**Background**

Small laboratories and machine builders meter clean, dry gas into leak testers, gas mixers and incubators. A hand valve with a float tube drifts whenever the supply pressure changes. They need a digital gas mass flow controller: a small unit in the gas line that measures the flow, holds it at a set value and shows it. We are a small precision-instrument works and expect to sell 2,000 a year.

**Goals**

- Control up to 500 mL/min of air from a supply of 1.5 to 3.5 bar gauge, discharging near atmospheric pressure. Nitrogen, argon and carbon dioxide must also be usable.
- Hold the flow within 4% of full scale and settle within 3 s of a new setting.
- Stop the gas at any working pressure when power is lost.
- Show the flow in figures readable at arm's length. Accept a setting at the unit, by 0 to 5 V or over RS485.
- Factory cost of 160 euros or less.

**Constraints**

- Ports: G1/4 female, in line, one at each end.
- Mounting: two M4 screws from below, through existing panel holes 69 mm apart along the flow and 18 mm across it, on a diagonal.
- Cable: male DE-9 connector with 4-40 UNC jack posts 24.99 mm apart.
- Size: at most 95 mm long with the connector, 32 mm wide and 80 mm high. Mass: at most 350 g.
- Supply: 24 V DC, plus or minus 10%; at most 3.5 W at 24 V.
- Surroundings: indoors, 0 to 50 °C.
- A regulator fault can put 10 bar on the unit. It must not burst or leak outwards.
- Fitters assemble by hand. Each unit gets one calibration on a flow rig, with no mechanical setting. Tooling must pay back within three years' sales.

---

**What the gas and the supply demand**

The flow limit is set at the lowest supply, 1.5 bar gauge. Strength is set by 10 bar. The magnet is judged hot and on 21.6 V. Pressures below are gauge.

**Getting the gas through 80 mm**

1. *Aluminium body, rubber seals.* The gases are dry and not corrosive, so the cost aim decides for 6061-T6, anodised, with FKM O-rings, over stainless steel. A steel body of this size, 60 cm³ less about 10 cm³ of bores, would weigh about 400 g and break the mass limit alone. The choice rules out corrosive gases.

2. *Two blocks, joined across the flow.* One block would save an O-ring, two screws and two dowels. But the flow element would have to enter from the inlet, dragging its press-fit collar through the bore that meters the gas. Split 45.5 mm from the inlet, the body lets the element go in from the joint. At 10 bar the joint carries π/4 × 14² × 1 MPa = 154 N, 7.2 mm below its two M3 screws. Levered about the top edge, that puts 154 × 17 / 9.8 / 2 = 134 N on each screw.

3. *Valve upright.* From seat flange to pole end the valve is 54.5 mm long. Across the body it would exceed the 32 mm width. Upright, it ends 68.5 mm above the foot.

**Measuring a sixth of the flow**

4. *A thermal chip in a bypass.* The chip sits over a channel 1 × 0.5 mm. The whole flow would run there at 17 m/s at atmospheric density, where a thermal chip's signal flattens. A bypass takes about a sixth.

5. *A laminar gap makes the pressure for it.* A 316L plug of 8.5 mm in a 9 mm bore leaves a 0.25 mm gap, 15 mm long. With all the flow in it, the drop is 12μLQ/(πDh³) = 64 Pa at atmospheric density. The Reynolds number is about 40, so drop follows flow.

6. *A backed sensor board.* The board roofs the channel. At 10 bar its 15.5 mm seal ring puts 189 N on it, so a 2.9 mm ground steel plate lies on top. The remaining bow is estimated at 0.002 mm, 0.5% of reading at 10 bar.

**Opening by hundredths of a millimetre**

7. *Spring-closed solenoid.* A motor-driven needle stays open when power fails. A piezo valve needs a high-voltage driver, against the cost aim. A flat spring closes this valve and a coil lifts it.

8. *Orifice 0.2 mm.* Choked air passes about 11.8 L/min per mm² and bar absolute: 0.0314 × 11.8 × 2.5 × 0.8 = 0.74 L/min at 1.5 bar. It is fully open at a quarter of its diameter, 0.05 mm; the stroke is 0.2 mm. A 40 micron inlet screen guards it.

9. *Spring against magnet.* The spring gives about 4.5 N/mm. With 0.2 mm preload it presses with 0.9 N, rising to 1.8 N at full lift. A silicone damper adds up to 0.3 N. The coil, 4,650 turns on 24 V and 330 ohms, takes 1.75 W. Over the stroke its pull is estimated to rise from 3 to 5 N, or from 1.6 to 2.9 N hot on 21.6 V.

10. *No setting screw.* Toleranced faces fix the valve. At the worst, preload is 0.2 ± 0.06 mm, stroke 0.2 ± 0.1 mm and pole gap 0.6 ± 0.14 mm. The smallest stroke still opens the orifice fully.

11. *Dry coil.* A 316L stem with a 0.5 mm tube wall holds the gas. The 430 pole is brazed into its top. Coil and yoke slip on outside and come off without opening the gas path.

**Fitting a connector and two boards over a narrow body**

12. *Connector upright.* Its flange is 30.8 mm long. Even a 32 mm wide cover with 1.5 mm walls has only 29 mm inside.

13. *Main board on edge.* It is 74 mm long. Flat, it would meet the magnet 46.5 mm from the inlet end. It stands beside the coil on two steel brackets, which also take the cover screws.

14. *Moulded cover.* A folded cover would need separate mounts for the display board. One PC-ABS moulding includes four bosses, the panel recess and the vents beside the coil. About 6,000 covers in three years share the tool.

**Making 2,000 a year**

- Blocks and sensor housing: milled from bar. Passages are straight, so drills reach them from outside faces.
- Laminar plug, seat, stem, pole, armature, seal cap, seal backing and flux sleeve: turned from bar, with chamfers and reliefs.
- Flat spring, yoke, brackets and backup plate: laser-cut. Yoke and brackets share 2 mm DC01 sheet and one bend radius; the plate is ground.
- Cover, bobbin, lens and TPE overlay: injection moulded. The damper is moulded in silicone.
- Valve seal and coil pad: die-cut from sheet.
- Seal spring: coiled from 304 wire. Coil: wound on the bobbin and impregnated.
- Three FR4 boards: etched, populated and tested.
- Bought: chip, display, switches, connector, screen, circlips, dowels, screws, washers and O-rings. Glands squeeze the rings by 22 to 25%.

**From gas path to cover**

1. Braze the pole into the stem.
2. Fit screen, circlip, laminar plug and dowels to the inlet block. Press the seat into the outlet block, lay in the joint O-ring and screw the blocks together.
3. Stack O-rings, sensor housing with its two dowels, sensor board and backup plate; drive four screws.
4. Fit damper, flat spring, seal parts and cap to the armature. Drop it in and screw down the stem on its O-ring. Leak-test.
5. Put sleeve, coil and pad in the yoke, slip it over the tube, and add the wave washer and clip.
6. Fit brackets and main board; connect sensor and coil.
7. Fit display board, overlay with lens, and connector to the cover. Connect and close it with four screws.
8. Calibrate on the flow rig and check shut-off.

**Check against the brief**

- Flow: met by calculation, 740 mL/min at 1.5 bar against 500; to be confirmed on the rig.
- Other gases: wetted materials suit them; calibration to be tested.
- Accuracy of 4% and settling in 3 s: to be tested.
- Shut-off without power: to be tested. The land sinks about 0.05 mm into the seal, leaving 0.15 × 4.5 = 0.68 N, or 0.41 N at worst. Gas at 3.5 bar lifts with 0.13 N. A damper settled at full lift could take another 0.3 N, leaving about nothing at worst: it must be softer.
- Display, keys and connector pins for 0 to 5 V and RS485: provided; circuits and function to be tested. Digits: met, 7.6 mm fill 37 arcminutes at 0.7 m; 20 suffice.
- Ports, foot holes and connector: met, G1/4, M4 at 69 × 18 mm, posts at 24.99 mm.
- Size: met, 84.5 × 29 × 71.4 mm over jack posts and keys, of 95 × 32 × 80.
- Mass: met, 295 g of 350 g.
- Power: 24 V × 125 mA = 3.0 W budgeted; to be measured. Operation at 21.6 V: to be tested. Full flow at the highest preload needs 0.31 × 4.5 = 1.4 N, and 0.1 × 1.5 = 0.15 N for the damper. The faces that raise the preload also narrow the pole gap, to 0.57 mm at most there, where the hot pull is estimated at just over 1.6 N. That margin is thin and must be measured.
- 0 to 50 °C: to be tested.
- 10 bar: the thinnest block wall, 0.94 mm between stem seal and tie screw hole, sees about 9.5 × 1 / 0.94 = 10 MPa, and the stem tube 3.5 × 1 / 0.5 = 7 MPa. Both are low for these metals. Burst strength and tightness of the whole unit are to be tested.
- No mechanical setting: met. Whether one calibration is enough from 0 to 50 °C: to be tested.
- Hand assembly: to be tried on first units.
- Cost and tooling payback: not costed. Parts, labour and tools must be priced against 160 euros and 6,000 sales.

Trade-offs that stay open:

- At 10 bar and worst tolerances, 0.41 N of spring force faces 0.38 N of gas force. Internal shut-off is not assured there; the buyer must say whether it is needed.
- The gas axis is 9 mm above the foot. Fittings over 18 mm across corners need a spacer, which must still be drawn; a 17 mm hexagon already does.
- The connector's one ground pin also returns the supply current. Long cables need a thick ground wire, or RS485. Free pin 7 must become signal ground.

design.py (build123d, millimetres) builds the pieces and their assembly, and ends with product, the parts list, where each made piece names the folder of its shop programs. Its other words: bodies: what moves as one, the first standing still; joins: how the copies of a body hold; joints: a tree, each at 0 in the pose drawn; after: joints that move first; flexible: thin and springy; stops: copies that meet at the end of a range; springs: their two ends; order: each copy with the way it comes from, and how far; show: about six seconds of the product at work; along: threaded on before the wire is fixed; in_place: wound, tied or threaded where it sits; yearly: how many are made in a year; spec: the ratings, loads, sizes and flows of such a product; harnesses: wires and cables with their ends, holds and runs, cut to length; tolerances: datums, sizes and fits that matter, by piece. Part 1 of 2:

FILE: design.py
"""Digital gas mass flow controller, 500 mL/min: bypass chip sensor, normally closed proportional valve."""
from math import cos, radians, sin, tan

from build123d import *


# Body: gas flows toward +x
LENGTH, WIDTH, BODY_H = 80, 29, 26
INLET_L = 45.5
OUTLET_L = LENGTH - INLET_L
BODY_R, EDGE = 0.6, 0.3  # upright corners, broken edges
AXIS_Z = 9  # fittings up to 18 over the corners clear the foot; larger ones need a spacer under it
PORT_D, PORT_PITCH, PORT_CORE = 13.157, 1.337, 11.8  # G1/4 female, ISO 228
PORT_THREAD, PORT_DEPTH, PORT_MOUTH = 14.7, 16.8, 13.5  # 12 of full thread and two pitches of the tap's lead
ARROW_X, ARROW_Z, ARROW_L, ARROW_W, BARB_L, BARB_W, ENGRAVE = 19, 12.2, 11, 1.2, 3, 2.6, 0.15
ARROW_HALF = [(0, ARROW_W / 2), (ARROW_L - BARB_L, ARROW_W / 2), (ARROW_L - BARB_L, BARB_W / 2)]
ARROW = [*[(x, -y) for x, y in ARROW_HALF], (ARROW_L, 0), *ARROW_HALF[::-1]]
M2, M3, M4 = [(2, 5.5), (1.6, 6.8)], [(3, 7.5), (2.5, 9)], [(4, 6), (3.3, 7.1)]  # thread and core hole as (d, depth)
FOOT_ALONG, FOOT_ACROSS = 69, 18
INLET_FOOT = ((LENGTH - FOOT_ALONG) / 2, FOOT_ACROSS / 2)
OUTLET_FOOT = (OUTLET_L - INLET_FOOT[0], -FOOT_ACROSS / 2)
TIE_Y, TIE_Z, TIE_L, TIE_CLEAR, TIE_SINK = 10.8, 16.2, 35, 3.4, (5.8, 5.5)  # two M3 screws tie the blocks, outside a seal face of 20
DOWEL_Z, DOWEL_D, DOWEL_L, DOWEL_SEAT, DOWEL_REAM, DOWEL_DRILL, DOWEL_SLIP = 5, 3, 8, 5, 2.98, (2.8, 6), (3.1, 4)
TIES = [(y, TIE_Z - AXIS_Z) for y in (-TIE_Y, TIE_Y)]
DOWELS = [(y, DOWEL_Z - AXIS_Z) for y in (-TIE_Y, TIE_Y)]
JOINT_RING, JOINT_GLAND = (11, 1.5), (14, 9.8, 1.15)  # O-ring: bore, cord; gland: outside, inside, depth
TIGHT, TIGHT_LARGE = 0.03, 0.05  # interference of press fits under and over 6 across
LEAD, ROOT_R = 0.3, 0.5  # lead-in chamfers, inside corners of mouldings

# Inlet screen and laminar element
SCREEN_SEAT, SCREEN_X, SCREEN_T = 11, 19.2, 0.5
RING_T, RING_GROOVE, RING_SLOT, RING_X = 1, 11.4, 1.1, SCREEN_X - SCREEN_T  # circlip DIN 472 11 x 1: the screen comes out through the port
BORE, LAMINAR_GAP = 9, 0.25  # about 40 Pa between the taps at 500 mL/min of air
PLUG_X, PLUG_NOSE, PLUG_BODY, PLUG_NECK, PLUG_COLLAR = 19.8, 2, 15, 3, 5.5
PLUG_FLANGE, PLUG_FLANGE_T = 10, 0.8
PLUG_L = PLUG_NOSE + PLUG_BODY + PLUG_NECK + PLUG_COLLAR
PLUG_RECESS = (PLUG_FLANGE + 0.5, INLET_L - PLUG_X - PLUG_L + PLUG_FLANGE_T)
NECK_D, CROSS_D, PASSAGE_D = 6.5, 2, 3

# Sensor bypass, which takes about a sixth of the flow
SENSOR_X, TAP_PITCH, TAP_D = 29, 10, 1.5
SENSOR_L, SENSOR_W, SENSOR_H, SENSOR_R = 22, 18, 4, 2
CHANNEL_W, CHANNEL_H, CHIP_POCKET, CHIP = 1, 0.5, (4.6, 0.8), (2, 2, 0.4)
TAP_RING, TAP_GLAND = (3, 1), (5, 0.75)
SENSOR_RING, SENSOR_GLAND = (13.5, 1), (15.5, 12.5, 0.75)
TAPS = [(-TAP_PITCH / 2, 0), (TAP_PITCH / 2, 0)]
SENSOR_SCREWS = [(x, y) for x in (-8.2, 8.2) for y in (-5.3, 5.3)]
PILOTS, PILOT_D, PILOT_L, PILOT_SLIP = [(x, 2.4) for x in (-9.2, 9.2)], 2, 5, 2.1  # m6 dowels, shut in; they find the board before the chip meets its pocket
SENSOR_BOARD_L, SENSOR_BOARD_W, BACKUP_W, BACKUP_T = 33.4, 21.2, 15.6, 2.9  # the circuit lies round the steel plate that backs the board
M2_CLEAR, BOARD_T, BOARD_R = 2.4, 1.6, 1

# Valve, heights over the floor
VALVE_X, STROKE, PRELOAD, POLE_GAP = 58, 0.2, 0.2, 0.6  # over the stroke: spring 0.9 to 1.8 N, damper 0.3 more, coil 3 to 5 (hot, on 21.6 V: 1.6 to 2.9)
STEM_D, STEM_PITCH, STEM_CORE, STEM_TAPPED, STEM_THREAD_Z = 20, 1, 19, 6, 22.2  # M20 x 1: four turns, 280 N at 10 bar; tapped two pitches deeper
GLAND_Z, STEM_RING, STEM_GLAND_H = 18.5, (15, 2), 1.55
SPRING_Z, SPRING_SEAT, SPRING_D, SPRING_T = 18, 14, 13.9, 0.15
ARM_R, ARM_W, ARM_FILLET, ARM_SPAN, ARM_ROOT, ARMS = 4.5, 1.3, 0.3, 104, 14, 3  # span and root in degrees
CHAMBER_D, CHAMBER_Z = 12, 14
SEAT_D, SEAT_L, SEAT_FLANGE, SEAT_FLANGE_T, SEAT_Z = 4, 3, 5.5, 0.5, 15.6
CAVITY_X, DROP_X = VALVE_X - INLET_L, 4.5
RISER, SEAT_HOLE = (SEAT_D - 0.2, BODY_H - AXIS_Z + 2), (SEAT_D, BODY_H - CHAMBER_Z + SEAT_L + 0.4)
DROP = (2.8, BODY_H - CHAMBER_Z + 3)  # opens the chamber into the floor of the outlet port
ORIFICE, ORIFICE_L, LAND_D, CONE_D, SEAT_BORE = 0.2, 0.9, 0.7, 3, 1  # wide open from a lift of 0.05: 740 mL/min of air at 1.5 bar
SEAL_D, SEAL_T, SEAL_GIVE, BACKING_T, GUIDE_D, POCKET_D = 3, 1, 0.3, 0.5, 2, 3.1
SEAL_SPRING_D, SEAL_SPRING_WIRE, SEAL_SPRING_L, SEAL_SPRING_FREE = 2.8, 0.3, 4, 5.3
NOSE_D, CAP_D, CAP_LIP, CAP_HOLE = 4.5, 6, 0.3, 2.2
ARMATURE_D, ARMATURE_TOP, COLLAR_D, COLLAR_T, STOP_Z = 6.8, 44, 8.5, 0.6, 19.6
DAMPER_Z, DAMPER_T, DAMPER_ID, DAMPER_OD, LOBE_D, LOBE_GRIP = 33.5, 1.2, 4.2, 6, 1.6, 0.15
RELIEF_D, RELIEF_L = 5.2, 0.6  # frees the lobes on both sides of their groove
TUBE_ID, TUBE_OD, TUBE_TOP, FLANGE_TOP, TUBE_MOUTH = 7, 8, 49, 26.5, 30  # the mouth leads the lobes in, degrees
SPANNER_HOLES, SPANNER_HOLE = [(0, -6.3), (0, 6.3)], (2, 2.5)
SHEET_T, BEND_R, SHEET_R = 2, 1, 1.5  # yoke and brackets
YOKE_W, YOKE_BACK, YOKE_FRONT, YOKE_HOLE = 14, 11.5, 7.5, 8.2
SLEEVE_ID, SLEEVE_OD, SLEEVE_L, SLEEVE_FLANGE, SLEEVE_FLANGE_T = 8.1, 9.3, 10, 13.5, 0.8
BOBBIN_D, BOBBIN_L, BARREL_D, CHEEK_T, COIL_D = 17.2, 32.6, 11.1, 1.2, 17
VOLTS, COIL_TURNS, COIL_WIRE, COIL_OHMS = 24, 4650, 0.118, 330
PAD_D, PAD_ID, PAD_T, PAD_SQUEEZE = 14.5, 8.4, 2, 0.5
BOBBIN_Z = FLANGE_TOP + SHEET_T + SLEEVE_FLANGE_T
WASHER_Z = BOBBIN_Z + BOBBIN_L + PAD_T - PAD_SQUEEZE + SHEET_T
YOKE_H = WASHER_Z - FLANGE_TOP
CLIP_Z, CLIP_D, CLIP_T, CLIP_GROOVE, POLE_END = WASHER_Z + 0.9, 6, 0.7, 0.75, 2.2  # the wave washer holds the yoke down with about 100 N

# Cover, about the middle of its rim
COVER_L, COVER_W, COVER_H, WALL, DRAFT, COVER_R, TOP_R = 79.6, 28.8, 45, 1.5, 0.5, 1.6, 1
TOP_WALL = 1.8
COVER_AT = Pos(LENGTH / 2, 0, BODY_H)
SLOT_W, SLOT_PITCH = 1.1, 2.6
TOP_SLOTS, TOP_SLOT_L, TOP_SLOT_X = 9, 13.2, 22.4
SIDE_SLOTS, SIDE_SLOT_L, SIDE_SLOT_X, SIDE_SLOT_Z = 12, 20, 21.7, 22.2
COVER_SCREW_X, COVER_SCREW_Z, SINK_D, SINK_RIM = 35, 4.2, 4, 0.2
COVER_SCREW_Y = COVER_W / 2 - COVER_SCREW_Z * tan(radians(DRAFT))
COVER_SCREWS = [Rot(Z=a) * Pos(x, -COVER_SCREW_Y, COVER_SCREW_Z) * Rot(X=90) for a in (0, 180) for x in (-COVER_SCREW_X, COVER_SCREW_X)]

# Panel, about the middle of the overlay
PANEL_X, OVERLAY_L, OVERLAY_W, OVERLAY_R, RECESS_PLAY = -15.7, 44, 25, 0.5, 0.3
OVERLAY_T = 0.6
OVERLAY_Z = COVER_H - OVERLAY_T
PANEL_AT = COVER_AT * Pos(PANEL_X, 0, 0)
WINDOW_Y, WINDOW_L, WINDOW_W = 3.1, 31.2, 9.3
LENS_LAP, LENS_RIM_T, LENS_PLAY, GATE_ROOM = 1.2, 1, 0.1, 0.7  # the rim is bonded under the overlay all round
KEY_Y, KEY_PITCH, KEY_L, KEY_W, KEY_R, EMBOSS = -7.8, 10.2, 8.4, 5.7, 1.2, 0.4
KEYS = [(i * KEY_PITCH, KEY_Y) for i in (-1, 0, 1)]
KEY_HOLE, SWITCH_H, BUTTON_D, KEY_TRAVEL, PIP_D, PIP_GAP = (9, 7, KEY_R), 7.5, 2.5, 0.25, 3, 0.05
DISPLAY_L, DISPLAY_W, DISPLAY_H, DIGIT_PITCH, DIGIT_W, DIGIT_H, SEGMENT_W, SLANT = 32.2, 10, 6.1, 8, 4.1, 7, 0.8, 8
PANEL_BOARD_TOP, PANEL_BOARD_L, PANEL_BOARD_W, NOTCHES = 37.1, 43, 24, [(6.4, 13.2), (8.8, 5.6)]
BOSSES, BOSS_D, BOSS_HOLE, BOSS_DEPTH = [(x, y) for x in (-18.7, 18.7) for y in (-9.2, 9.2)], 4.4, 1.75, 5.6

# Plug: DE-9 male, IEC 60807-3, with 4-40 UNC jack posts; it lies on the inside of the end wall
DSUB_Z, POST_PITCH, PIN_PITCH, ROW_PITCH = 21.5, 24.99, 2.77, 2.84
SHELL_L, SHELL_W, SHELL_R, SHELL_H, SHELL_T = 16.92, 8.36, 2.6, 6, 0.5  # inside of the shell
DIMPLE_PITCH = 3.8
DSUB_FLANGE, DSUB_BACK, CUP_END, NUT_D, NUT_L = (30.8, 12.5, 0.9), 4.5, 8, 4.6, 3.4
POST_D, POST_THREAD_PITCH, POST_AF, POST_H, POST_STUD, POST_CLEAR = 2.845, 0.635, 4.75, 4.8, 5, 3.2
POSTS = [(-POST_PITCH / 2, 0), (POST_PITCH / 2, 0)]
PINS = [((i - 2) * PIN_PITCH, ROW_PITCH / 2) for i in range(5)] + [((i - 1.5) * PIN_PITCH, -ROW_PITCH / 2) for i in range(4)]
END_WALL = Pos(WALL - COVER_L / 2, 0, 0) * Rot(Y=DRAFT) * Plane((0, 0, DSUB_Z), (0, 0, -1), (-1, 0, 0)).location
DSUB_AT = COVER_AT * END_WALL

# Brackets and main board
BRACKET_X, BRACKET_L, BRACKET_W, EAR_H, POST_LEG_H = 33, 9, 25.7, 9, 19  # the legs lean with the cover's draft, 0.05 from its walls
BRACKET_SCREWS = [(0, -4.5), (0, 4.5)]
EAR_HOLES = [(s * (COVER_SCREW_X - BRACKET_X), COVER_SCREW_Z) for s in (-1, 1)]  # one bracket serves either end
MAIN_L, MAIN_W, MAIN_Z, MAIN_SCREW_Z = 74, 26, 19.5, 15.5
BOARD_WASHER, PLAIN_T, SPRUNG_T = (5, 2.2), 0.3, 0.5
MAIN_HOLES = [(x, MAIN_SCREW_Z - MAIN_Z) for x in (-BRACKET_X, BRACKET_X)]
POST_FACE = Pos(0, BRACKET_W / 2 - SHEET_T, 0) * Rot(X=90 + DRAFT)
MAIN_AT = COVER_AT * POST_FACE * Pos(Y=MAIN_Z)

UP, DOWN = (Align.CENTER, Align.CENTER, Align.MIN), (Align.CENTER, Align.CENTER, Align.MAX)


def end_face(x, way):
    """An end of a block, about the gas axis."""
    return Plane((x, 0, AXIS_Z), (0, way, 0), (way, 0, 0))


def top_face(x):
    return Plane((x, 0, BODY_H))


FOOT_FACE = Plane((0, 0, 0), (1, 0, 0), (0, 0, -1))
ARROW_FACE = Plane((ARROW_X, -WIDTH / 2, ARROW_Z), (1, 0, 0), (0, -1, 0))


def holes(face, places, *steps, mouth=0):
    """Stepped holes into a face of the part being built; each step is (diameter, depth)."""
    with Locations(face), Locations(*places):
        for d, depth in steps:
            Cylinder(d / 2, depth, align=DOWN, mode=Mode.SUBTRACT)
        if mouth:
            Cone(0, mouth / 2, mouth / 2, align=DOWN, mode=Mode.SUBTRACT)


def turned(profile, mode=Mode.ADD):
    """Revolves an outline of (diameter, z) about z."""
    with BuildSketch(Plane.XZ) as section:
        Polygon((0, profile[0][1]), *[(d / 2, z) for d, z in profile], (0, profile[-1][1]), align=None)
    revolve(section.sketch, Axis.Z, mode=mode)


def groove(face, outside, inside, depth):
    with BuildSketch(face) as ring:
        Circle(outside / 2)
        Circle(inside / 2, mode=Mode.SUBTRACT)
    extrude(ring.sketch, -depth, mode=Mode.SUBTRACT)


def tube(outside, inside, length):
    with BuildPart() as p:
        Cylinder(outside / 2, length, align=UP)
        if inside:
            Hole(inside / 2)
    return p.part


def block(length, port_x, way):
    """What both blocks share: broken edges but for the joint, the port, and threads for a bracket."""
    with BuildPart() as p:
        Box(length, WIDTH, BODY_H, align=(Align.MIN, Align.CENTER, Align.MIN))
        fillet(p.edges().filter_by(Axis.Z).filter_by_position(Axis.X, port_x - 1, port_x + 1), BODY_R)
        chamfer([e for e in p.edges().filter_by(Plane.XY) if abs(e.center().X - port_x) < length - 1], EDGE)
        holes(end_face(port_x, way), [(0, 0)], (PORT_D, PORT_THREAD), (PORT_CORE, PORT_DEPTH), mouth=PORT_MOUTH)
        holes(top_face(port_x - way * (LENGTH / 2 - BRACKET_X)), BRACKET_SCREWS, *M2)
    return p.part


def make_inlet_block():
    with BuildPart() as p:
        add(block(INLET_L, 0, -1))
        holes(end_face(0, -1), [(0, 0)], (SCREEN_SEAT, SCREEN_X))
        holes(end_face(RING_X, 1), [(0, 0)], (RING_GROOVE, RING_SLOT))
        joint = end_face(INLET_L, 1)
        holes(joint, [(0, 0)], (BORE, INLET_L), PLUG_RECESS)
        holes(joint, TIES, *M3)
        holes(joint, DOWELS, (DOWEL_REAM, DOWEL_SEAT), DOWEL_DRILL)
        holes(top_face(SENSOR_X), TAPS, (TAP_D, BODY_H - AXIS_Z), TAP_GLAND)
        holes(top_face(SENSOR_X), SENSOR_SCREWS, *M2)
        holes(FOOT_FACE, [INLET_FOOT], *M4)
        for a, b in zip(ARROW, ARROW[1:] + ARROW[:1]):  # the flow arrow, a V-cut line
            with BuildSketch(ARROW_FACE):
                SlotCenterPoint((Vector(a) + Vector(b)) / 2, b, 2 * ENGRAVE)
            extrude(amount=-ENGRAVE, taper=40, mode=Mode.SUBTRACT)
    return p.part


def make_outlet_block():
    with BuildPart() as p:
        add(block(OUTLET_L, OUTLET_L, 1))
        joint, port, top = end_face(0, -1), end_face(OUTLET_L, 1), top_face(CAVITY_X)
        holes(top, [(0, 0)], (STEM_D, STEM_TAPPED), (STEM_CORE, BODY_H - GLAND_Z), (SPRING_SEAT, BODY_H - SPRING_Z), (CHAMBER_D, BODY_H - CHAMBER_Z))
        holes(top, [(0, 0)], SEAT_HOLE, RISER)
        with Locations(top):
            Cone(STEM_D / 2, STEM_D / 2 + LEAD, LEAD, align=DOWN, mode=Mode.SUBTRACT)
        holes(top, [(DROP_X, 0)], DROP)
        holes(joint, [(0, 0)], (PASSAGE_D, CAVITY_X))
        holes(joint, DOWELS, DOWEL_SLIP)
        groove(joint, *JOINT_GLAND)
        holes(port, TIES, (TIE_CLEAR, OUTLET_L), TIE_SINK)
        holes(FOOT_FACE, [OUTLET_FOOT], *M4)
    return p.part


PLUG_D = BORE - 2 * LAMINAR_GAP
PLUG_OUTLINE = [(PLUG_FLANGE, 0), (PLUG_FLANGE, PLUG_FLANGE_T), (BORE + TIGHT_LARGE, PLUG_FLANGE_T), (BORE + TIGHT_LARGE, PLUG_COLLAR - 2 * LEAD),
                (PLUG_D, PLUG_COLLAR), (PLUG_D, PLUG_L - PLUG_NOSE), (1.5, PLUG_L)]


def make_laminar_plug():
    """Pressed home to its flange. Gas leaves the gap by the neck, the cross hole and the bore of the collar."""
    with BuildPart() as p:
        turned(PLUG_OUTLINE)
        groove(Plane.XY.offset(PLUG_COLLAR + PLUG_NECK), BORE + 1, NECK_D, PLUG_NECK)
        holes(FOOT_FACE, [(0, 0)], (PASSAGE_D, PLUG_COLLAR + PLUG_NECK))
        with Locations((0, 0, PLUG_COLLAR + PLUG_NECK / 2)):
            Cylinder(CROSS_D / 2, BORE, rotation=(0, 90, 0), mode=Mode.SUBTRACT)
    return p.part


def sensor_plate(length, width, thickness, y=0):
    with BuildPart() as p:
        with BuildSketch(), Locations((0, y)):
            RectangleRounded(length, width, SENSOR_R)
        extrude(amount=thickness)
        with Locations(*SENSOR_SCREWS):
            Hole(M2_CLEAR / 2)
    return p.part


def make_sensor_housing():
    top = Plane.XY.offset(SENSOR_H)
    with BuildPart() as p:
        add(sensor_plate(SENSOR_L, SENSOR_W, SENSOR_H))
        with BuildSketch(top):
            SlotCenterToCenter(TAP_PITCH, CHANNEL_W)
        extrude(amount=-CHANNEL_H, mode=Mode.SUBTRACT)
        holes(top, TAPS, (CHANNEL_W, SENSOR_H))
        holes(top, [(0, 0)], CHIP_POCKET)
        holes(top, PILOTS, (PILOT_D, SENSOR_H))
        groove(top, *SENSOR_GLAND)
    return p.part


def make_sensor_board():
    with BuildPart() as p:
        add(sensor_plate(SENSOR_BOARD_L, SENSOR_BOARD_W, BOARD_T, (SENSOR_W - SENSOR_BOARD_W) / 2))
        with Locations(*PILOTS):
            Hole(PILOT_SLIP / 2)
    return p.part


def make_backup_plate():
    """Bears the 190 N that 10 bar puts on the sensor board, so that the channel keeps its depth."""
    return sensor_plate(SENSOR_L, BACKUP_W, BACKUP_T)


SEAT_H = SEAT_Z - CHAMBER_Z
SEAT_SHANK = [(SEAT_D + TIGHT - 2 * LEAD, -SEAT_L), (SEAT_D + TIGHT, LEAD - SEAT_L), (SEAT_D + TIGHT, 0), (SEAT_FLANGE, 0)]
SEAT_HEAD = [(SEAT_FLANGE, SEAT_FLANGE_T), (CONE_D, SEAT_FLANGE_T), (LAND_D, SEAT_H)]


def make_valve_seat():
    with BuildPart() as p:
        turned(SEAT_SHANK + SEAT_HEAD)
        holes(FOOT_FACE.offset(SEAT_L), [(0, 0)], (SEAT_BORE, SEAT_L + SEAT_H - ORIFICE_L))
        Hole(ORIFICE / 2)
    return p.part


STEM_Z = SPRING_Z + SPRING_T  # the stem's nose clamps the rim of the flat spring
STEM_NOSE = [(d, z - STEM_Z) for d, z in [
    (SPRING_SEAT - 0.04 - 2 * LEAD, STEM_Z), (SPRING_SEAT - 0.04, STEM_Z + LEAD), (SPRING_SEAT - 0.04, GLAND_Z + STEM_GLAND_H),
    (STEM_CORE - 0.3, GLAND_Z + STEM_GLAND_H), (STEM_CORE - 0.3, STEM_THREAD_Z - 0.65), (STEM_D, STEM_THREAD_Z)]]
STEM_NECK = [(d, z - STEM_Z) for d, z in [(STEM_D, FLANGE_TOP - 0.5), (STEM_D - 1, FLANGE_TOP), (TUBE_OD, FLANGE_TOP), (TUBE_OD, TUBE_TOP)]]


def make_valve_stem():
    with BuildPart() as p:
        turned(STEM_NOSE + STEM_NECK)
        Hole(TUBE_ID / 2)
        holes(FOOT_FACE, [(0, 0)], (CHAMBER_D, STOP_Z - STEM_Z))  # its floor is the armature's non-magnetic stop
        with Locations((0, 0, STOP_Z - STEM_Z)):
            Cone(TUBE_ID / 2 + LEAD, TUBE_ID / 2, LEAD / tan(radians(TUBE_MOUTH)), align=UP, mode=Mode.SUBTRACT)
        holes(Plane.XY.offset(FLANGE_TOP - STEM_Z), SPANNER_HOLES, SPANNER_HOLE)
    return p.part


POLE_L, SPIGOT_L, SPIGOT_D = CLIP_Z + POLE_END - TUBE_TOP, TUBE_TOP - ARMATURE_TOP - POLE_GAP, TUBE_ID - 0.06
POLE_SPIGOT = [(SPIGOT_D - 2 * LEAD, -SPIGOT_L), (SPIGOT_D, LEAD - SPIGOT_L), (SPIGOT_D, 0), (TUBE_OD, 0)]
POLE_HEAD = [(TUBE_OD, POLE_L - LEAD), (TUBE_OD - 2 * LEAD, POLE_L)]


def make_pole():
    with BuildPart() as p:
        turned(POLE_SPIGOT + POLE_HEAD)
        groove(Plane.XY.offset(CLIP_Z + CLIP_T - TUBE_TOP), TUBE_OD + 1, CLIP_D, CLIP_GROOVE)
    return p.part


LEDGE = SPRING_Z + PRELOAD - SEAT_Z  # the cap's rim holds the hub of the flat spring above its free plane
ARMATURE_L, COLLAR_TOP = ARMATURE_TOP - SEAT_Z, STOP_Z - STROKE - SEAT_Z
POCKET_L = SEAL_T + BACKING_T + SEAL_SPRING_L
ARMATURE_NOSE = [(NOSE_D + TIGHT - LEAD, 0.2), (NOSE_D + TIGHT, 0.2 + LEAD), (NOSE_D + TIGHT, LEDGE + SPRING_T), (CAP_D, LEDGE + SPRING_T),
                 (CAP_D, COLLAR_TOP - COLLAR_T), (COLLAR_D, COLLAR_TOP - COLLAR_T)]
ARMATURE_BODY = [(COLLAR_D, COLLAR_TOP), (ARMATURE_D, COLLAR_TOP), (ARMATURE_D, ARMATURE_L - LEAD), (ARMATURE_D - 2 * LEAD, ARMATURE_L)]


def make_armature():
    with BuildPart() as p:
        turned(ARMATURE_NOSE + ARMATURE_BODY)
        groove(Plane.XY.offset(DAMPER_Z + DAMPER_T - SEAT_Z), TUBE_OD, DAMPER_ID, DAMPER_T)
        groove(Plane.XY.offset(DAMPER_Z + DAMPER_T + RELIEF_L - SEAT_Z), TUBE_OD, RELIEF_D, DAMPER_T + 2 * RELIEF_L)
        holes(FOOT_FACE, [(0, 0)], (POCKET_D, POCKET_L))
    return p.part


CAP_OUTLINE = [(CAP_D, -CAP_LIP), (CAP_D, LEDGE)]


def make_seal_cap():
    with BuildPart() as p:
        turned(CAP_OUTLINE)
        holes(Plane.XY.offset(LEDGE), [(0, 0)], (NOSE_D, LEDGE))
        Hole(CAP_HOLE / 2)
    return p.part


def make_valve_seal():
    return tube(SEAL_D, 0, SEAL_T)


BACKING_L = BACKING_T + SEAL_SPRING_L - SEAL_GIVE
BACKING_OUTLINE = [(SEAL_D, 0), (SEAL_D, BACKING_T), (GUIDE_D, BACKING_T), (GUIDE_D, BACKING_L - LEAD), (GUIDE_D - 2 * LEAD, BACKING_L)]


def make_seal_backing():
    """Its pin centres the seal spring, and stops the seal when this has given way."""
    with BuildPart() as p:
        turned(BACKING_OUTLINE)
    return p.part


def make_seal_spring():
    return tube(SEAL_SPRING_D, SEAL_SPRING_D - 2 * SEAL_SPRING_WIRE, SEAL_SPRING_L)


def make_flat_spring():
    """Full-hard strip: a hub and a rim joined by three curved arms, 4.5 N/mm; drawn free."""
    inner, outer = ARM_R - ARM_W / 2, ARM_R + ARM_W / 2
    with BuildPart() as p:
        add(tube(SPRING_D, CHAMBER_D - 0.4, SPRING_T))
        add(tube(CAP_D + 0.4, NOSE_D + 0.1, SPRING_T))
        for turn in range(0, 360, 360 // ARMS):
            for r0, r1, start, span in (CAP_D / 2, outer, 0, ARM_ROOT), (inner, outer, 0, ARM_SPAN), (inner, CHAMBER_D / 2, ARM_SPAN - ARM_ROOT / 2, ARM_ROOT):
                with BuildSketch(Plane.XZ.rotated((0, 0, turn + start))), Locations((r0, 0)):
                    Rectangle(r1 - r0, SPRING_T, align=Align.MIN)
                revolve(axis=Axis.Z, revolution_arc=span)
        fillet(p.faces().filter_by(GeomType.PLANE).filter_by(Axis.Z, reverse=True).edges().filter_by(Axis.Z), ARM_FILLET)
    return p.part


def make_damper():
    """Three soft lobes, 40 Shore A, grip the tube with 0.6 N and flex 0.25 either way at 1.5 N/mm before they slide; gas passes between them."""
    with BuildPart() as p:
        with BuildSketch():
            Circle(DAMPER_OD / 2)
            with PolarLocations((TUBE_ID - LOBE_D) / 2 + LOBE_GRIP, 3):
                Circle(LOBE_D / 2)
            Circle(DAMPER_ID / 2, mode=Mode.SUBTRACT)
        extrude(amount=DAMPER_T)
    return p.part


def make_bobbin():
    with BuildPart() as p:
        Cylinder(BOBBIN_D / 2, BOBBIN_L, align=UP)
        groove(Plane.XY.offset(BOBBIN_L - CHEEK_T), BOBBIN_D, BARREL_D, BOBBIN_L - 2 * CHEEK_T)
        fillet(p.edges().filter_by(GeomType.CIRCLE).sort_by(SortBy.RADIUS)[:2], ROOT_R)
        for d, length in (SLEEVE_OD + 0.05, -SLEEVE_L), (TUBE_OD + 0.2, BOBBIN_L - SLEEVE_L):
            with BuildSketch(Plane.XY.offset(SLEEVE_L)):
                Circle(d / 2)
            extrude(amount=length, taper=-DRAFT, mode=Mode.SUBTRACT)
    return p.part


def make_coil():
    """Includes the outer tape, under which the two leads are anchored"""
    with BuildPart() as p:
        add(tube(COIL_D, BARREL_D, BOBBIN_L - 2 * CHEEK_T))
        fillet(p.edges().filter_by(GeomType.CIRCLE).sort_by(SortBy.RADIUS)[:2], ROOT_R)
    return p.part


def make_coil_pad():
    """Takes up the play in the yoke, and keeps the coil from turning on its leads."""
    return tube(PAD_D, PAD_ID, PAD_T)


SLEEVE_OUTLINE = [(SLEEVE_FLANGE, 0), (SLEEVE_FLANGE, SLEEVE_FLANGE_T), (SLEEVE_OD, SLEEVE_FLANGE_T), (SLEEVE_OD, SLEEVE_L - LEAD), (SLEEVE_OD - 2 * LEAD, SLEEVE_L)]


def make_flux_sleeve():
    with BuildPart() as p:
        turned(SLEEVE_OUTLINE)
        Hole(SLEEVE_ID / 2)
    return p.part


def channel(width, legs, length, lean=0):
    """A U of sheet that lies along x on z = 0, with its two legs' heights."""
    with BuildPart() as p:
        with BuildSketch(Plane.YZ) as section:
            Trapezoid(width, 2 * max(legs), 90 - lean, align=(Align.CENTER, Align.MIN))
            fillet(section.vertices(), BEND_R + SHEET_T)
            offset(amount=-SHEET_T, mode=Mode.SUBTRACT)
            for side, height in zip((Align.MAX, Align.MIN), legs):
                with Locations((0, height)):
                    Rectangle(width, 2 * max(legs), align=(side, Align.MIN), mode=Mode.SUBTRACT)
        extrude(amount=length / 2, both=True)
        fillet(p.edges().filter_by(Axis.Y).filter_by_position(Axis.Z, min(legs) - 1, max(legs) + 1), SHEET_R)
    return p.part


def make_yoke():
    with BuildPart() as p:
        with Locations(Plane((-YOKE_BACK, 0, YOKE_H / 2), (0, 1, 0), (1, 0, 0))):
            add(channel(YOKE_H, [YOKE_BACK + YOKE_FRONT] * 2, YOKE_W))
        Hole(YOKE_HOLE / 2)
    return p.part


def make_bracket():
    with BuildPart() as p:
        add(channel(BRACKET_W, (EAR_H, POST_LEG_H), BRACKET_L, DRAFT))
        holes(FOOT_FACE, BRACKET_SCREWS, (M2_CLEAR, SHEET_T))
        holes(Plane.XZ.offset(BRACKET_W / 2), EAR_HOLES, (2, BRACKET_W))  # tapped M2
        holes(POST_FACE, [(0, MAIN_SCREW_Z)], (2, 2 * SHEET_T))
    return p.part


def make_main_board():
    with BuildPart() as p:
        with BuildSketch():
            RectangleRounded(MAIN_L, MAIN_W, BOARD_R)
        extrude(amount=BOARD_T)
        with Locations(*MAIN_HOLES):
            Hole(M2_CLEAR / 2)
    return p.part


def make_display_board():
    with BuildPart() as p:
        with BuildSketch() as outline:
            Rectangle(PANEL_BOARD_L, PANEL_BOARD_W)
            with Locations((-PANEL_BOARD_L / 2, 0)):
                for depth, width in NOTCHES:  # let the plug's flange and nut pass
                    Rectangle(2 * depth, width, mode=Mode.SUBTRACT)
            fillet(outline.vertices(), BOARD_R)
        extrude(amount=BOARD_T)
        with Locations(*BOSSES):
            Hole(M2_CLEAR / 2)
    return p.part


def d_shape(grow):
    """The inside of the plug's shell, grown all round; the flanks lean 10 degrees and the wide side is +y."""
    x, y = SHELL_L / 2 - SHELL_R, SHELL_W / 2 - SHELL_R
    short = x - 2 * y * tan(radians(10))
    with BuildSketch() as shape:
        Polygon((-short, -y), (short, -y), (x, y), (-x, y), align=None)
        offset(amount=SHELL_R + grow)
    return shape.sketch


def cover_form(inset, height):
    """The cover's skin, or with the wall as inset its inside."""
    with BuildPart() as p:
        with BuildSketch():
            Rectangle(COVER_L - 2 * inset, COVER_W - 2 * inset)
        extrude(amount=height, taper=DRAFT)
        fillet(p.edges().group_by(Axis.Z)[1], max(COVER_R - inset, ROOT_R + 0.1))
        fillet(p.edges().group_by(Axis.Z)[-1], max(TOP_R - inset, ROOT_R))
    return p.part


def make_cover():
    top = Plane((PANEL_X, 0, COVER_H))
    boss_ends = Plane((PANEL_X, 0, PANEL_BOARD_TOP))
    with BuildPart() as p:
        add(cover_form(0, COVER_H))
        add(cover_form(WALL, COVER_H - TOP_WALL), mode=Mode.SUBTRACT)
        with BuildSketch(boss_ends), Locations(*BOSSES):
            Circle(BOSS_D / 2)
        extrude(amount=COVER_H - WALL / 2 - PANEL_BOARD_TOP, taper=-DRAFT)
        fillet(p.edges(Select.LAST).group_by(Axis.Z)[-1], ROOT_R)
        with BuildSketch(boss_ends), Locations(*BOSSES):
            Circle(BOSS_HOLE / 2)
        extrude(amount=BOSS_DEPTH, mode=Mode.SUBTRACT)
        with BuildSketch(top):  # recess for the overlay
            RectangleRounded(OVERLAY_L + RECESS_PLAY, OVERLAY_W + RECESS_PLAY, OVERLAY_R)
        extrude(amount=-OVERLAY_T, mode=Mode.SUBTRACT)
        with BuildSketch(top):  # lens, keys and top vents
            with Locations((0, WINDOW_Y)):
                RectangleRounded(WINDOW_L + 2 * (LENS_LAP + GATE_ROOM), WINDOW_W + 2 * LENS_LAP + RECESS_PLAY, LENS_LAP)
            with Locations(*KEYS):
                RectangleRounded(*KEY_HOLE)
            with Locations((TOP_SLOT_X - PANEL_X, 0)), GridLocations(0, SLOT_PITCH, 1, TOP_SLOTS):
                Rectangle(TOP_SLOT_L, SLOT_W)
        extrude(amount=-TOP_WALL, mode=Mode.SUBTRACT)
        with BuildSketch(Plane.XZ), Locations((SIDE_SLOT_X, SIDE_SLOT_Z)), GridLocations(0, SLOT_PITCH, 1, SIDE_SLOTS):
            Rectangle(SIDE_SLOT_L, SLOT_W)
        extrude(amount=COVER_W, mode=Mode.SUBTRACT)
        with BuildSketch(END_WALL):
            add(d_shape(SHELL_T + 0.3))
            with Locations(*POSTS):
                Circle(POST_CLEAR / 2)
        extrude(amount=2 * WALL, dir=(-1, 0, 0), both=True, mode=Mode.SUBTRACT)
        for place in COVER_SCREWS:
            holes(place * Pos(Z=1), [(0, 0)], (SINK_D, 1 + SINK_RIM))
            holes(place * Pos(Z=-SINK_RIM), [(0, 0)], (M2_CLEAR, WALL), mouth=SINK_D)
    return p.part


def embossed(thickness):
    """A slab that lies under z = 0 and carries the three raised keys."""
    with BuildPart() as p:
        with BuildSketch():
            RectangleRounded(OVERLAY_L, OVERLAY_W, OVERLAY_R)
        extrude(amount=-thickness)
        with BuildSketch(), Locations(*KEYS):
            RectangleRounded(KEY_L, KEY_W, KEY_R)
        extrude(amount=EMBOSS, taper=45)
    return p.part


def make_overlay():
    with BuildPart() as p:
        with Locations((0, 0, OVERLAY_T)):
            add(embossed(OVERLAY_T))
        add(embossed(OVERLAY_T), mode=Mode.SUBTRACT)
        with BuildSketch(), Locations((0, WINDOW_Y)):
            RectangleRounded(WINDOW_L, WINDOW_W, OVERLAY_R)
        extrude(amount=OVERLAY_T, mode=Mode.SUBTRACT)
        with BuildSketch(Plane.XY.offset(EMBOSS)), Locations(*KEYS):  # a pip reaches down to each switch
            Circle(PIP_D / 2)
        extrude(amount=PANEL_BOARD_TOP + SWITCH_H + PIP_GAP - OVERLAY_Z - EMBOSS)
    return p.part


def make_lens():
    """Fills the overlay's window flush; the display backs it against a finger."""
    with BuildPart() as p:
        with BuildSketch():
            RectangleRounded(WINDOW_L + 2 * LENS_LAP, WINDOW_W + 2 * LENS_LAP, LENS_LAP)
        extrude(amount=-LENS_RIM_T)
        with BuildSketch():
            RectangleRounded(WINDOW_L - LENS_PLAY, WINDOW_W - LENS_PLAY, OVERLAY_R)
        extrude(amount=OVERLAY_T)
    return p.part


# Bought parts
def make_o_ring(bore, cord):
    """Drawn free; each gland squeezes its ring by 22 to 25%."""
    with BuildPart() as p:
        Torus((bore + cord) / 2, cord / 2)
    return p.part


def cross_recess(z, span):
    with BuildSketch(Plane.XZ) as wing:
        Polygon((-span / 2, z), (-span / 8, z - span / 2), (span / 8, z - span / 2), (span / 2, z), align=None)
    for turn in 0, 90:
        extrude(wing.sketch.rotate(Axis.Z, turn), span / 9, both=True, mode=Mode.SUBTRACT)


def make_pan_screw(d, length, head=4, height=1.6, tip=(1.5, 0.25)):
    with BuildPart() as p:
        turned([(tip[0], -length), (d, tip[1] - length), (d, 0), (head, 0), (head, height / 2), (0.6 * head, height)])
        cross_recess(height, d)
    return p.part


def make_cover_screw():
    with BuildPart() as p:
        turned([(1.6, -4), (2, -3.8), (2, -1.2), (3.8, -0.3), (3.8, 0)])
        cross_recess(0, 2.2)
    return p.part


def make_block_screw():
    with BuildPart() as p:
        turned([(2.3, -TIE_L), (3, 0.35 - TIE_L), (3, 0), (5.5, 0), (5.5, 2.7), (5, 3)])
        with BuildSketch(Plane.XY.offset(3)):
            RegularPolygon(1.25, 6, major_radius=False)
        extrude(amount=-1.6, mode=Mode.SUBTRACT)
    return p.part


def make_dowel(d, length):
    with BuildPart() as p:
        Cylinder(d / 2, length, align=UP)
        chamfer(p.edges().filter_by(GeomType.CIRCLE), d / 10)
    return p.part


def make_screen_ring():
    """Drawn sprung into its groove."""
    with BuildPart() as p:
        with BuildSketch():
            Circle(RING_GROOVE / 2)
            with Locations((0, -0.3)):
                Circle(RING_GROOVE / 2 - 1.2, mode=Mode.SUBTRACT)
            Rectangle(4, RING_GROOVE, align=(Align.CENTER, Align.MAX), mode=Mode.SUBTRACT)
            with Locations((-2.7, -2.7), (2.7, -2.7)):  # lugs for the pliers
                Circle(1.4)
                Circle(0.6, mode=Mode.SUBTRACT)
        extrude(amount=RING_T)
    return p.part


def make_clip():
    with BuildPart() as p:
        add(tube(12, CLIP_D, CLIP_T))
        Box(6, 5.2, CLIP_T, align=(Align.MIN, Align.CENTER, Align.MIN), mode=Mode.SUBTRACT)
    return p.part


def make_plug_shell():
    with BuildPart() as p:
        with BuildSketch():
            RectangleRounded(*DSUB_FLANGE[:2], 1)
        extrude(amount=-DSUB_FLANGE[2])
        extrude(d_shape(SHELL_T), SHELL_H)
        fillet(p.edges().group_by(Axis.Z)[-1], 0.35)
        extrude(d_shape(SHELL_T), 0.5 - DSUB_BACK)
        extrude(d_shape(0), SHELL_H, both=True, mode=Mode.SUBTRACT)
        extrude(d_shape(SHELL_T / 2), -DSUB_FLANGE[2], mode=Mode.SUBTRACT)
        with Locations(*POSTS):  # riveted nuts
            Cylinder(NUT_D / 2, NUT_L, align=DOWN)
            Hole(POST_D / 2)
        with Locations((0, 0, SHELL_H / 2)), GridLocations(DIMPLE_PITCH, SHELL_W + 2 * SHELL_T + 1.4, 3, 2):  # earthing dimples
            Sphere(1, mode=Mode.SUBTRACT)
    return p.part


def make_plug_insert():
    with BuildPart() as p:
        extrude(d_shape(0), -DSUB_BACK)
        extrude(d_shape(0), 0.5)
        extrude(d_shape(SHELL_T / 2), -DSUB_FLANGE[2])  # the rim that the shell shuts in
        with Locations(*PINS):
            add(make_plug_pin(), mode=Mode.SUBTRACT)
    return p.part


def make_plug_pin():
    with BuildPart() as p:
        turned([(1.6, -CUP_END), (1.6, -DSUB_BACK), (1, -DSUB_BACK), (1, -2), (1.6, -2), (1, -1), (1, SHELL_H - 0.3)])
        fillet(p.edges().sort_by(Axis.Z)[-1], 0.45)
    return p.part


def make_jack_post():
    with BuildPart() as p:
        with BuildSketch():
            RegularPolygon(POST_AF / 2, 6, major_radius=False)
        extrude(amount=POST_H)
        turned([(POST_AF + 1, 0), (POST_AF + 1, POST_H - 0.4), (POST_AF - 0.2, POST_H)], Mode.INTERSECT)
        Cylinder(POST_D / 2, POST_STUD, align=DOWN)
        holes(Plane.XY.offset(POST_H), [(0, 0)], (POST_D, POST_H - 0.8), mouth=POST_D + 0.6)
    return p.part


def make_display_light():
    w, h = DIGIT_W / 2, DIGIT_H / 2
    bars = dict(a=(0, h), b=(w, h / 2), c=(w, -h / 2), d=(0, -h), e=(-w, -h / 2), f=(-w, h / 2), g=(0, 0))
    with BuildPart() as p:
        with Locations((0, 0, DISPLAY_H - 1)):
            Box(DISPLAY_L - 1, DISPLAY_W - 1, 0.5, align=DOWN)
        with BuildSketch(Plane.XY.offset(DISPLAY_H)):
            for middle, lit in (DIGIT_PITCH / 2, "abcdef"), (1.5 * DIGIT_PITCH, "abcdg"):
                for x, y in map(bars.get, lit):
                    with Locations((middle + x + y * tan(radians(SLANT)), y)):
                        SlotOverall(h - 0.5 if x else DIGIT_W - 0.8, SEGMENT_W, rotation=90 - SLANT if x else 0)
            with Locations((DIGIT_PITCH - 0.8, -h)):
                Circle(0.5)
        extrude(amount=-1)
    return p.part


def make_display():
    with BuildPart() as p:
        Box(DISPLAY_L, DISPLAY_W, DISPLAY_H, align=UP)
        add(make_display_light(), mode=Mode.SUBTRACT)
    return p.part


def make_switch_body():
    with BuildPart() as p:
        Box(4.5, 4.5, 3, align=UP)
        with GridLocations(0, 3, 1, 2):
            Box(6.5, 0.7, 0.3, align=UP)
        holes(Plane.XY.offset(3), [(0, 0)], (BUTTON_D + 0.2, 0.8 + KEY_TRAVEL))
    return p.part


def make_switch_button():
    with BuildPart() as p:
        turned([(BUTTON_D, 2.2), (BUTTON_D, SWITCH_H - 0.15), (BUTTON_D - 0.3, SWITCH_H)])
    return p.part


def on_valve(z):
    return Pos(VALVE_X, 0, z)


def on_sensor(z, x=0, y=0):
    return Pos(SENSOR_X + x, y, BODY_H + z)

if __name__ == "__main__":
    assembly = Compound(children=[
        Pos(0, 0, 0) * make_inlet_block(),  # Inlet block-1
        Pos(INLET_L, 0, 0) * make_outlet_block(),  # Outlet block-1
        *[Pos(LENGTH - TIE_SINK[1], y, TIE_Z) * Rot(Y=90) * make_block_screw() for y, _ in TIES],  # Block screw
        *[Pos(INLET_L - DOWEL_SEAT, y, DOWEL_Z) * Rot(Y=90) * make_dowel(DOWEL_D, DOWEL_L) for y, _ in DOWELS],  # Dowel
        Pos(INLET_L + JOINT_GLAND[2] / 2, 0, AXIS_Z) * Rot(Y=90) * make_o_ring(*JOINT_RING),  # Joint O-ring-1
        Pos(RING_X, 0, AXIS_Z) * Rot(Y=90) * tube(SCREEN_SEAT - 0.2, 0, SCREEN_T),  # Inlet screen-1
        Pos(RING_X - RING_T, 0, AXIS_Z) * Rot(Y=90) * make_screen_ring(),  # Screen ring-1
        Pos(PLUG_X + PLUG_L, 0, AXIS_Z) * Rot(Y=-90) * make_laminar_plug(),  # Laminar plug-1
        *[on_sensor(-TAP_GLAND[1] / 2, *at) * make_o_ring(*TAP_RING) for at in TAPS],  # Tap O-ring
        on_sensor(0) * make_sensor_housing(),  # Sensor housing-1
        *[on_sensor(0, *at) * make_dowel(PILOT_D, PILOT_L) for at in PILOTS],  # Sensor dowel
        on_sensor(SENSOR_H - SENSOR_GLAND[2] / 2) * make_o_ring(*SENSOR_RING),  # Sensor O-ring-1
        on_sensor(SENSOR_H) * make_sensor_board(),  # Sensor board-1
        on_sensor(SENSOR_H) * Box(*CHIP, align=DOWN),  # Flow sensor chip-1
        on_sensor(SENSOR_H + BOARD_T) * make_backup_plate(),  # Backup plate-1
        *[on_sensor(SENSOR_H + BOARD_T + BACKUP_T, *at) * make_pan_screw(2, 12) for at in SENSOR_SCREWS],  # Sensor screw
        on_valve(CHAMBER_Z) * make_valve_seat(),  # Valve seat-1
        on_valve(SEAT_Z) * make_armature(),  # Armature-1
        on_valve(SEAT_Z) * make_seal_cap(),  # Seal cap-1
        on_valve(SEAT_Z) * make_valve_seal(),  # Valve seal-1
        on_valve(SEAT_Z + SEAL_T) * make_seal_backing(),  # Seal backing-1
        on_valve(SEAT_Z + SEAL_T + BACKING_T) * make_seal_spring(),  # Seal spring-1
        on_valve(SPRING_Z) * make_flat_spring(),  # Flat spring-1
        on_valve(DAMPER_Z) * make_damper(),  # Damper-1
        on_valve(GLAND_Z + STEM_GLAND_H / 2) * make_o_ring(*STEM_RING),  # Stem O-ring-1
        on_valve(STEM_Z) * make_valve_stem(),  # Valve stem-1
        on_valve(TUBE_TOP) * make_pole(),  # Pole-1
        on_valve(FLANGE_TOP) * make_yoke(),  # Yoke-1
        on_valve(FLANGE_TOP + SHEET_T) * make_flux_sleeve(),  # Flux sleeve-1
        on_valve(BOBBIN_Z) * make_bobbin(),  # Bobbin-1
        on_valve(BOBBIN_Z + CHEEK_T) * make_coil(),  # Coil-1
        on_valve(BOBBIN_Z + BOBBIN_L - PAD_SQUEEZE / 2) * make_coil_pad(),  # Coil pad-1
        on_valve(WASHER_Z) * tube(16, 8.4, 0.5),  # Wave washer-1
        on_valve(CLIP_Z) * make_clip(),  # Yoke clip-1
        *[COVER_AT * Pos(x, 0, 0) * make_bracket() for x, _ in MAIN_HOLES],  # Bracket
        *[COVER_AT * Pos(x, y, SHEET_T) * make_pan_screw(2, 6) for x, _ in MAIN_HOLES for _, y in BRACKET_SCREWS],  # Bracket screw
        MAIN_AT * make_main_board(),  # Main board-1
        *[MAIN_AT * Pos(*at, BOARD_T) * tube(*BOARD_WASHER, PLAIN_T) for at in MAIN_HOLES],  # Plain washer
        *[MAIN_AT * Pos(*at, BOARD_T + PLAIN_T) * tube(*BOARD_WASHER, SPRUNG_T) for at in MAIN_HOLES],  # Board washer
        *[MAIN_AT * Pos(*at, BOARD_T + PLAIN_T + SPRUNG_T) * make_pan_screw(2, 4) for at in MAIN_HOLES],  # Board screw
        COVER_AT * make_cover(),  # Cover-1
        *[COVER_AT * place * make_cover_screw() for place in COVER_SCREWS],  # Cover screw
        PANEL_AT * Pos(0, 0, OVERLAY_Z) * make_overlay(),  # Overlay-1
        PANEL_AT * Pos(0, WINDOW_Y, OVERLAY_Z) * make_lens(),  # Lens-1
        PANEL_AT * Pos(0, 0, PANEL_BOARD_TOP - BOARD_T) * make_display_board(),  # Display board-1
        PANEL_AT * Pos(0, WINDOW_Y, PANEL_BOARD_TOP) * make_display(),  # Display-1
        PANEL_AT * Pos(0, WINDOW_Y, PANEL_BOARD_TOP) * make_display_light(),  # Display LED-1
        *[PANEL_AT * Pos(*at, PANEL_BOARD_TOP) * make_switch_body() for at in KEYS],  # Key switch
        *[PANEL_AT * Pos(*at, PANEL_BOARD_TOP) * make_switch_button() for at in KEYS],  # Key button
        *[PANEL_AT * Pos(*at, PANEL_BOARD_TOP - BOARD_T) * Rot(X=180) * make_pan_screw(2.2, 6.5, 4.2, 1.8, (0.4, 1.75)) for at in BOSSES],  # Display screw
        DSUB_AT * make_plug_shell(),  # Plug shell-1
        DSUB_AT * make_plug_insert(),  # Plug insert-1
        *[DSUB_AT * Pos(*at) * make_plug_pin() for at in PINS],  # Plug pin
        *[DSUB_AT * Pos(*at, WALL) * make_jack_post() for at in POSTS],  # Jack post
    ])


def made(name, material, finish, **more):
    return {name: {"folder": name.lower().replace(" ", "_"), "material": material, "finish": finish, **more}}


def o_ring(bore, cord):
    return {"bought": f"ORING {bore}x{cord}", "material": "rubber FKM", "finish": "black rubber"}


def thread(male, d, pitch, start, end, at=(0, 0)):
    return {"male": male, "d": d, "pitch": pitch, "from": [*at, start], "to": [*at, end]}


def port_thread(x, way):
    return {"male": False, "d": PORT_D, "pitch": PORT_PITCH, "from": [x, 0, AXIS_Z], "to": [x - way * PORT_THREAD, 0, AXIS_Z]}


def land(inside, outside, z):
    """A point on a ring-shaped face."""
    return [(inside + outside) / 4, 0, z]


def heights(datum, *faces, **more):
    return {"datums": [datum], "features": [{"at": at, "place": band, **more} for at, band in faces]}


def copies(name, count):
    return [f"{name}-{i + 1}" for i in range(count)]


def put(names, way, travel):
    return {"put": [names] if isinstance(names, str) else names, "from": way, "travel": travel}


def group(name, first, *steps):
    return {"group": name, "steps": [{"put": [first]}, *steps]}


ABOVE, BELOW, LEFT, RIGHT, FRONT, BACK = [0, 0, 1], [0, 0, -1], [-1, 0, 0], [1, 0, 0], [0, -1, 0], [0, 1, 0]
INWARD = Vector(cos(radians(DRAFT)), 0, -sin(radians(DRAFT)))  # square to the end wall
DSUB = "D-sub plug DE-9 male, solder cups, with 4-40 nuts"
DISPLAY = "LED display, 4 digits of 7.6 mm, green, common cathode, 32.2 x 10 x 6.1"
SWITCH = f"tactile switch 4.5 x 4.5 x {SWITCH_H}, surface mount, 1 N"  # 1.5 to 3 N through the overlay
KEY_NAMES = ["set key", "up key", "down key"]
BUS_WIRES = [("+3V3", "red", 0.06), ("GND", "black", 0.06), ("SDA", "blue", 0.001), ("SCL", "yellow", 0.001)]
PLUG_WIRES = [("SET", "white", 0.001), ("OUT", "green", 0.005), ("A", "yellow", 0.03), ("B", "blue", 0.03), ("VIN", "red", 0.125), ("GND", "black", 0.125)]
COIL_OUT = Vector(1, -1, 0).normalized()


def bus_harness(name, socket, after, *run):
    return {"name": name, "after": after,
            "ends": {"main": {"board": "Main board-1", "ref": socket, "keyed": "same bus and pin order on both sockets"}, "far": {"board": f"{name} board-1", "ref": "J1"}},
            "runs": [["main", *run, "far"]],
            "wires": [[net, f"main.{i}", f"far.{i}", f"AWG30 {colour}", amps] for i, (net, colour, amps) in enumerate(BUS_WIRES, 1)]}


product = {
    "name": "Digital gas mass flow controller",
    "yearly": 2000,
    "pieces": {
        **made("Inlet block", "aluminium 6061-T6", "anodised aluminium", threads=[port_thread(0, -1)]),
        **made("Outlet block", "aluminium 6061-T6", "anodised aluminium",
               threads=[port_thread(OUTLET_L, 1), thread(False, STEM_D, STEM_PITCH, BODY_H, BODY_H - STEM_TAPPED, (CAVITY_X, 0))]),
        **made("Laminar plug", "stainless steel 316L", "stainless steel"),
        **made("Sensor housing", "aluminium 6061-T6", "anodised aluminium"),
        **made("Sensor board", "FR4", "green plastic"),
        **made("Backup plate", "stainless steel 304", "stainless steel"),
        **made("Valve seat", "stainless steel 316L", "stainless steel"),
        **made("Armature", "stainless steel 430", "stainless steel"),
        **made("Seal cap", "stainless steel 316L", "stainless steel"),
        **made("Valve seal", "rubber FKM", "black rubber"),
        **made("Seal backing", "stainless steel 316L", "stainless steel"),
        **made("Seal spring", "stainless steel 304", "stainless steel"),
        **made("Flat spring", "stainless spring steel 301", "stainless steel", flexible=True),
        **made("Damper", "silicone", "black rubber"),
        **made("Valve stem", "stainless steel 316L", "stainless steel",
               threads=[thread(True, STEM_D, STEM_PITCH, STEM_NOSE[-2][1], FLANGE_TOP - STEM_Z)]),
        **made("Pole", "stainless steel 430", "stainless steel"),
        **made("Yoke", "steel DC01", "zinc steel"),
        **made("Flux sleeve", "free-cutting steel 11SMnPb30", "zinc steel"),
        **made("Bobbin", "PA6-GF30", "black plastic"),
        **made("Coil", "copper winding", "copper"),
        **made("Coil pad", "foam", "black rubber"),  # silicone sponge
        **made("Bracket", "steel DC01", "zinc steel"),
        **made("Main board", "FR4", "green plastic"),
        **made("Cover", "PC-ABS", "#aeb1b4 plastic"),
        **made("Overlay", "TPE", "#838482 plastic"),
        **made("Lens", "PC", "clear"),
        **made("Display board", "FR4", "green plastic"),
        "Block screw": {"bought": f"ISO4762 M3x{TIE_L}", "finish": "stainless steel"},
        "Dowel": {"bought": f"ISO2338 {DOWEL_D}x{DOWEL_L}"},
        "Sensor dowel": {"bought": f"ISO2338 {PILOT_D}x{PILOT_L}"},
        "Sensor screw": {"bought": "ISO7045 M2x12"},
        "Bracket screw": {"bought": "ISO7045 M2x6"},
        "Plain washer": {"bought": "ISO7089 M2"},
        "Board washer": {"bought": "DIN137 M2"},  # a spring washer, drawn flat
        "Board screw": {"bought": "ISO7045 M2x4"},
        "Display screw": {"bought": "TAPPING 2.2x6.5"},
        "Cover screw": {"bought": "countersunk screw with cross recess M2 x 4, ISO 7046", "material": "stainless steel 304",
                        "finish": "stainless steel", "grams": 0.12, "threads": [thread(True, 2, 0.4, -1.2, -4)]},
        "Wave washer": {"bought": "DIN137 M8"},  # bears on yoke and clip; drawn flat
        "Yoke clip": {"bought": f"DIN6799 {CLIP_D}"},
        "Joint O-ring": o_ring(*JOINT_RING),
        "Tap O-ring": o_ring(*TAP_RING),
        "Sensor O-ring": o_ring(*SENSOR_RING),
        "Stem O-ring": o_ring(*STEM_RING),
        "Inlet screen": {"bought": "sintered wire mesh filter disc 10.8 x 0.5, 40 micron", "material": "stainless steel 316L", "finish": "stainless steel", "grams": 0.2},  # drawn without pores
        "Screen ring": {"bought": "bore circlip DIN 472 11 x 1, groove 11.4 x 1.1, stainless", "material": "stainless spring steel 301", "finish": "stainless steel", "grams": 0.3, "flexible": True},
        "Flow sensor chip": {"bought": "MEMS thermal flow sensor die 2 x 2, heater and two thermopiles, 10 mW at 3 V", "material": "silicon", "finish": "dark grey plastic", "grams": 0.004},
        "Display": {"bought": DISPLAY, "material": "PBT-GF30", "finish": "#050505 plastic", "grams": 2.4},
        "Display LED": {"bought": DISPLAY, "material": "cast epoxy", "finish": "#38e01c plastic", "grams": 0.2},
        "Key switch": {"bought": SWITCH, "material": "pa6", "finish": "black plastic", "grams": 0.25},
        "Key button": {"bought": SWITCH, "material": "pom", "finish": "grey plastic", "grams": 0.06},
        "Plug shell": {"bought": DSUB, "material": "steel DC01", "finish": "nickel", "grams": 4,
                       "threads": [thread(False, POST_D, POST_THREAD_PITCH, 0, -NUT_L, at) for at in POSTS]},
        "Plug insert": {"bought": DSUB, "material": "PBT-GF30", "finish": "black plastic", "grams": 1},
        "Plug pin": {"bought": DSUB, "material": "brass C360", "finish": "gold", "grams": 0.12},
        "Jack post": {"bought": "D-sub jack post 4-40 UNC, hexagon 4.75 x 4.8", "material": "brass C360", "finish": "nickel", "grams": 0.8,
                      "threads": [thread(True, POST_D, POST_THREAD_PITCH, 0, -POST_STUD), thread(False, POST_D, POST_THREAD_PITCH, POST_H, 0.8)]},
    },
    "bodies": {
        "body": ["Inlet block-1"],
        # Seal and backing can give 0.3 against the seal spring, and the damper's lobes stay on the tube and flex
        "armature": ["Armature-1", "Seal cap-1", "Valve seal-1", "Seal backing-1", "Seal spring-1", "Damper-1"],
        **{key: [button] for key, button in zip(KEY_NAMES, copies("Key button", 3))},
    },
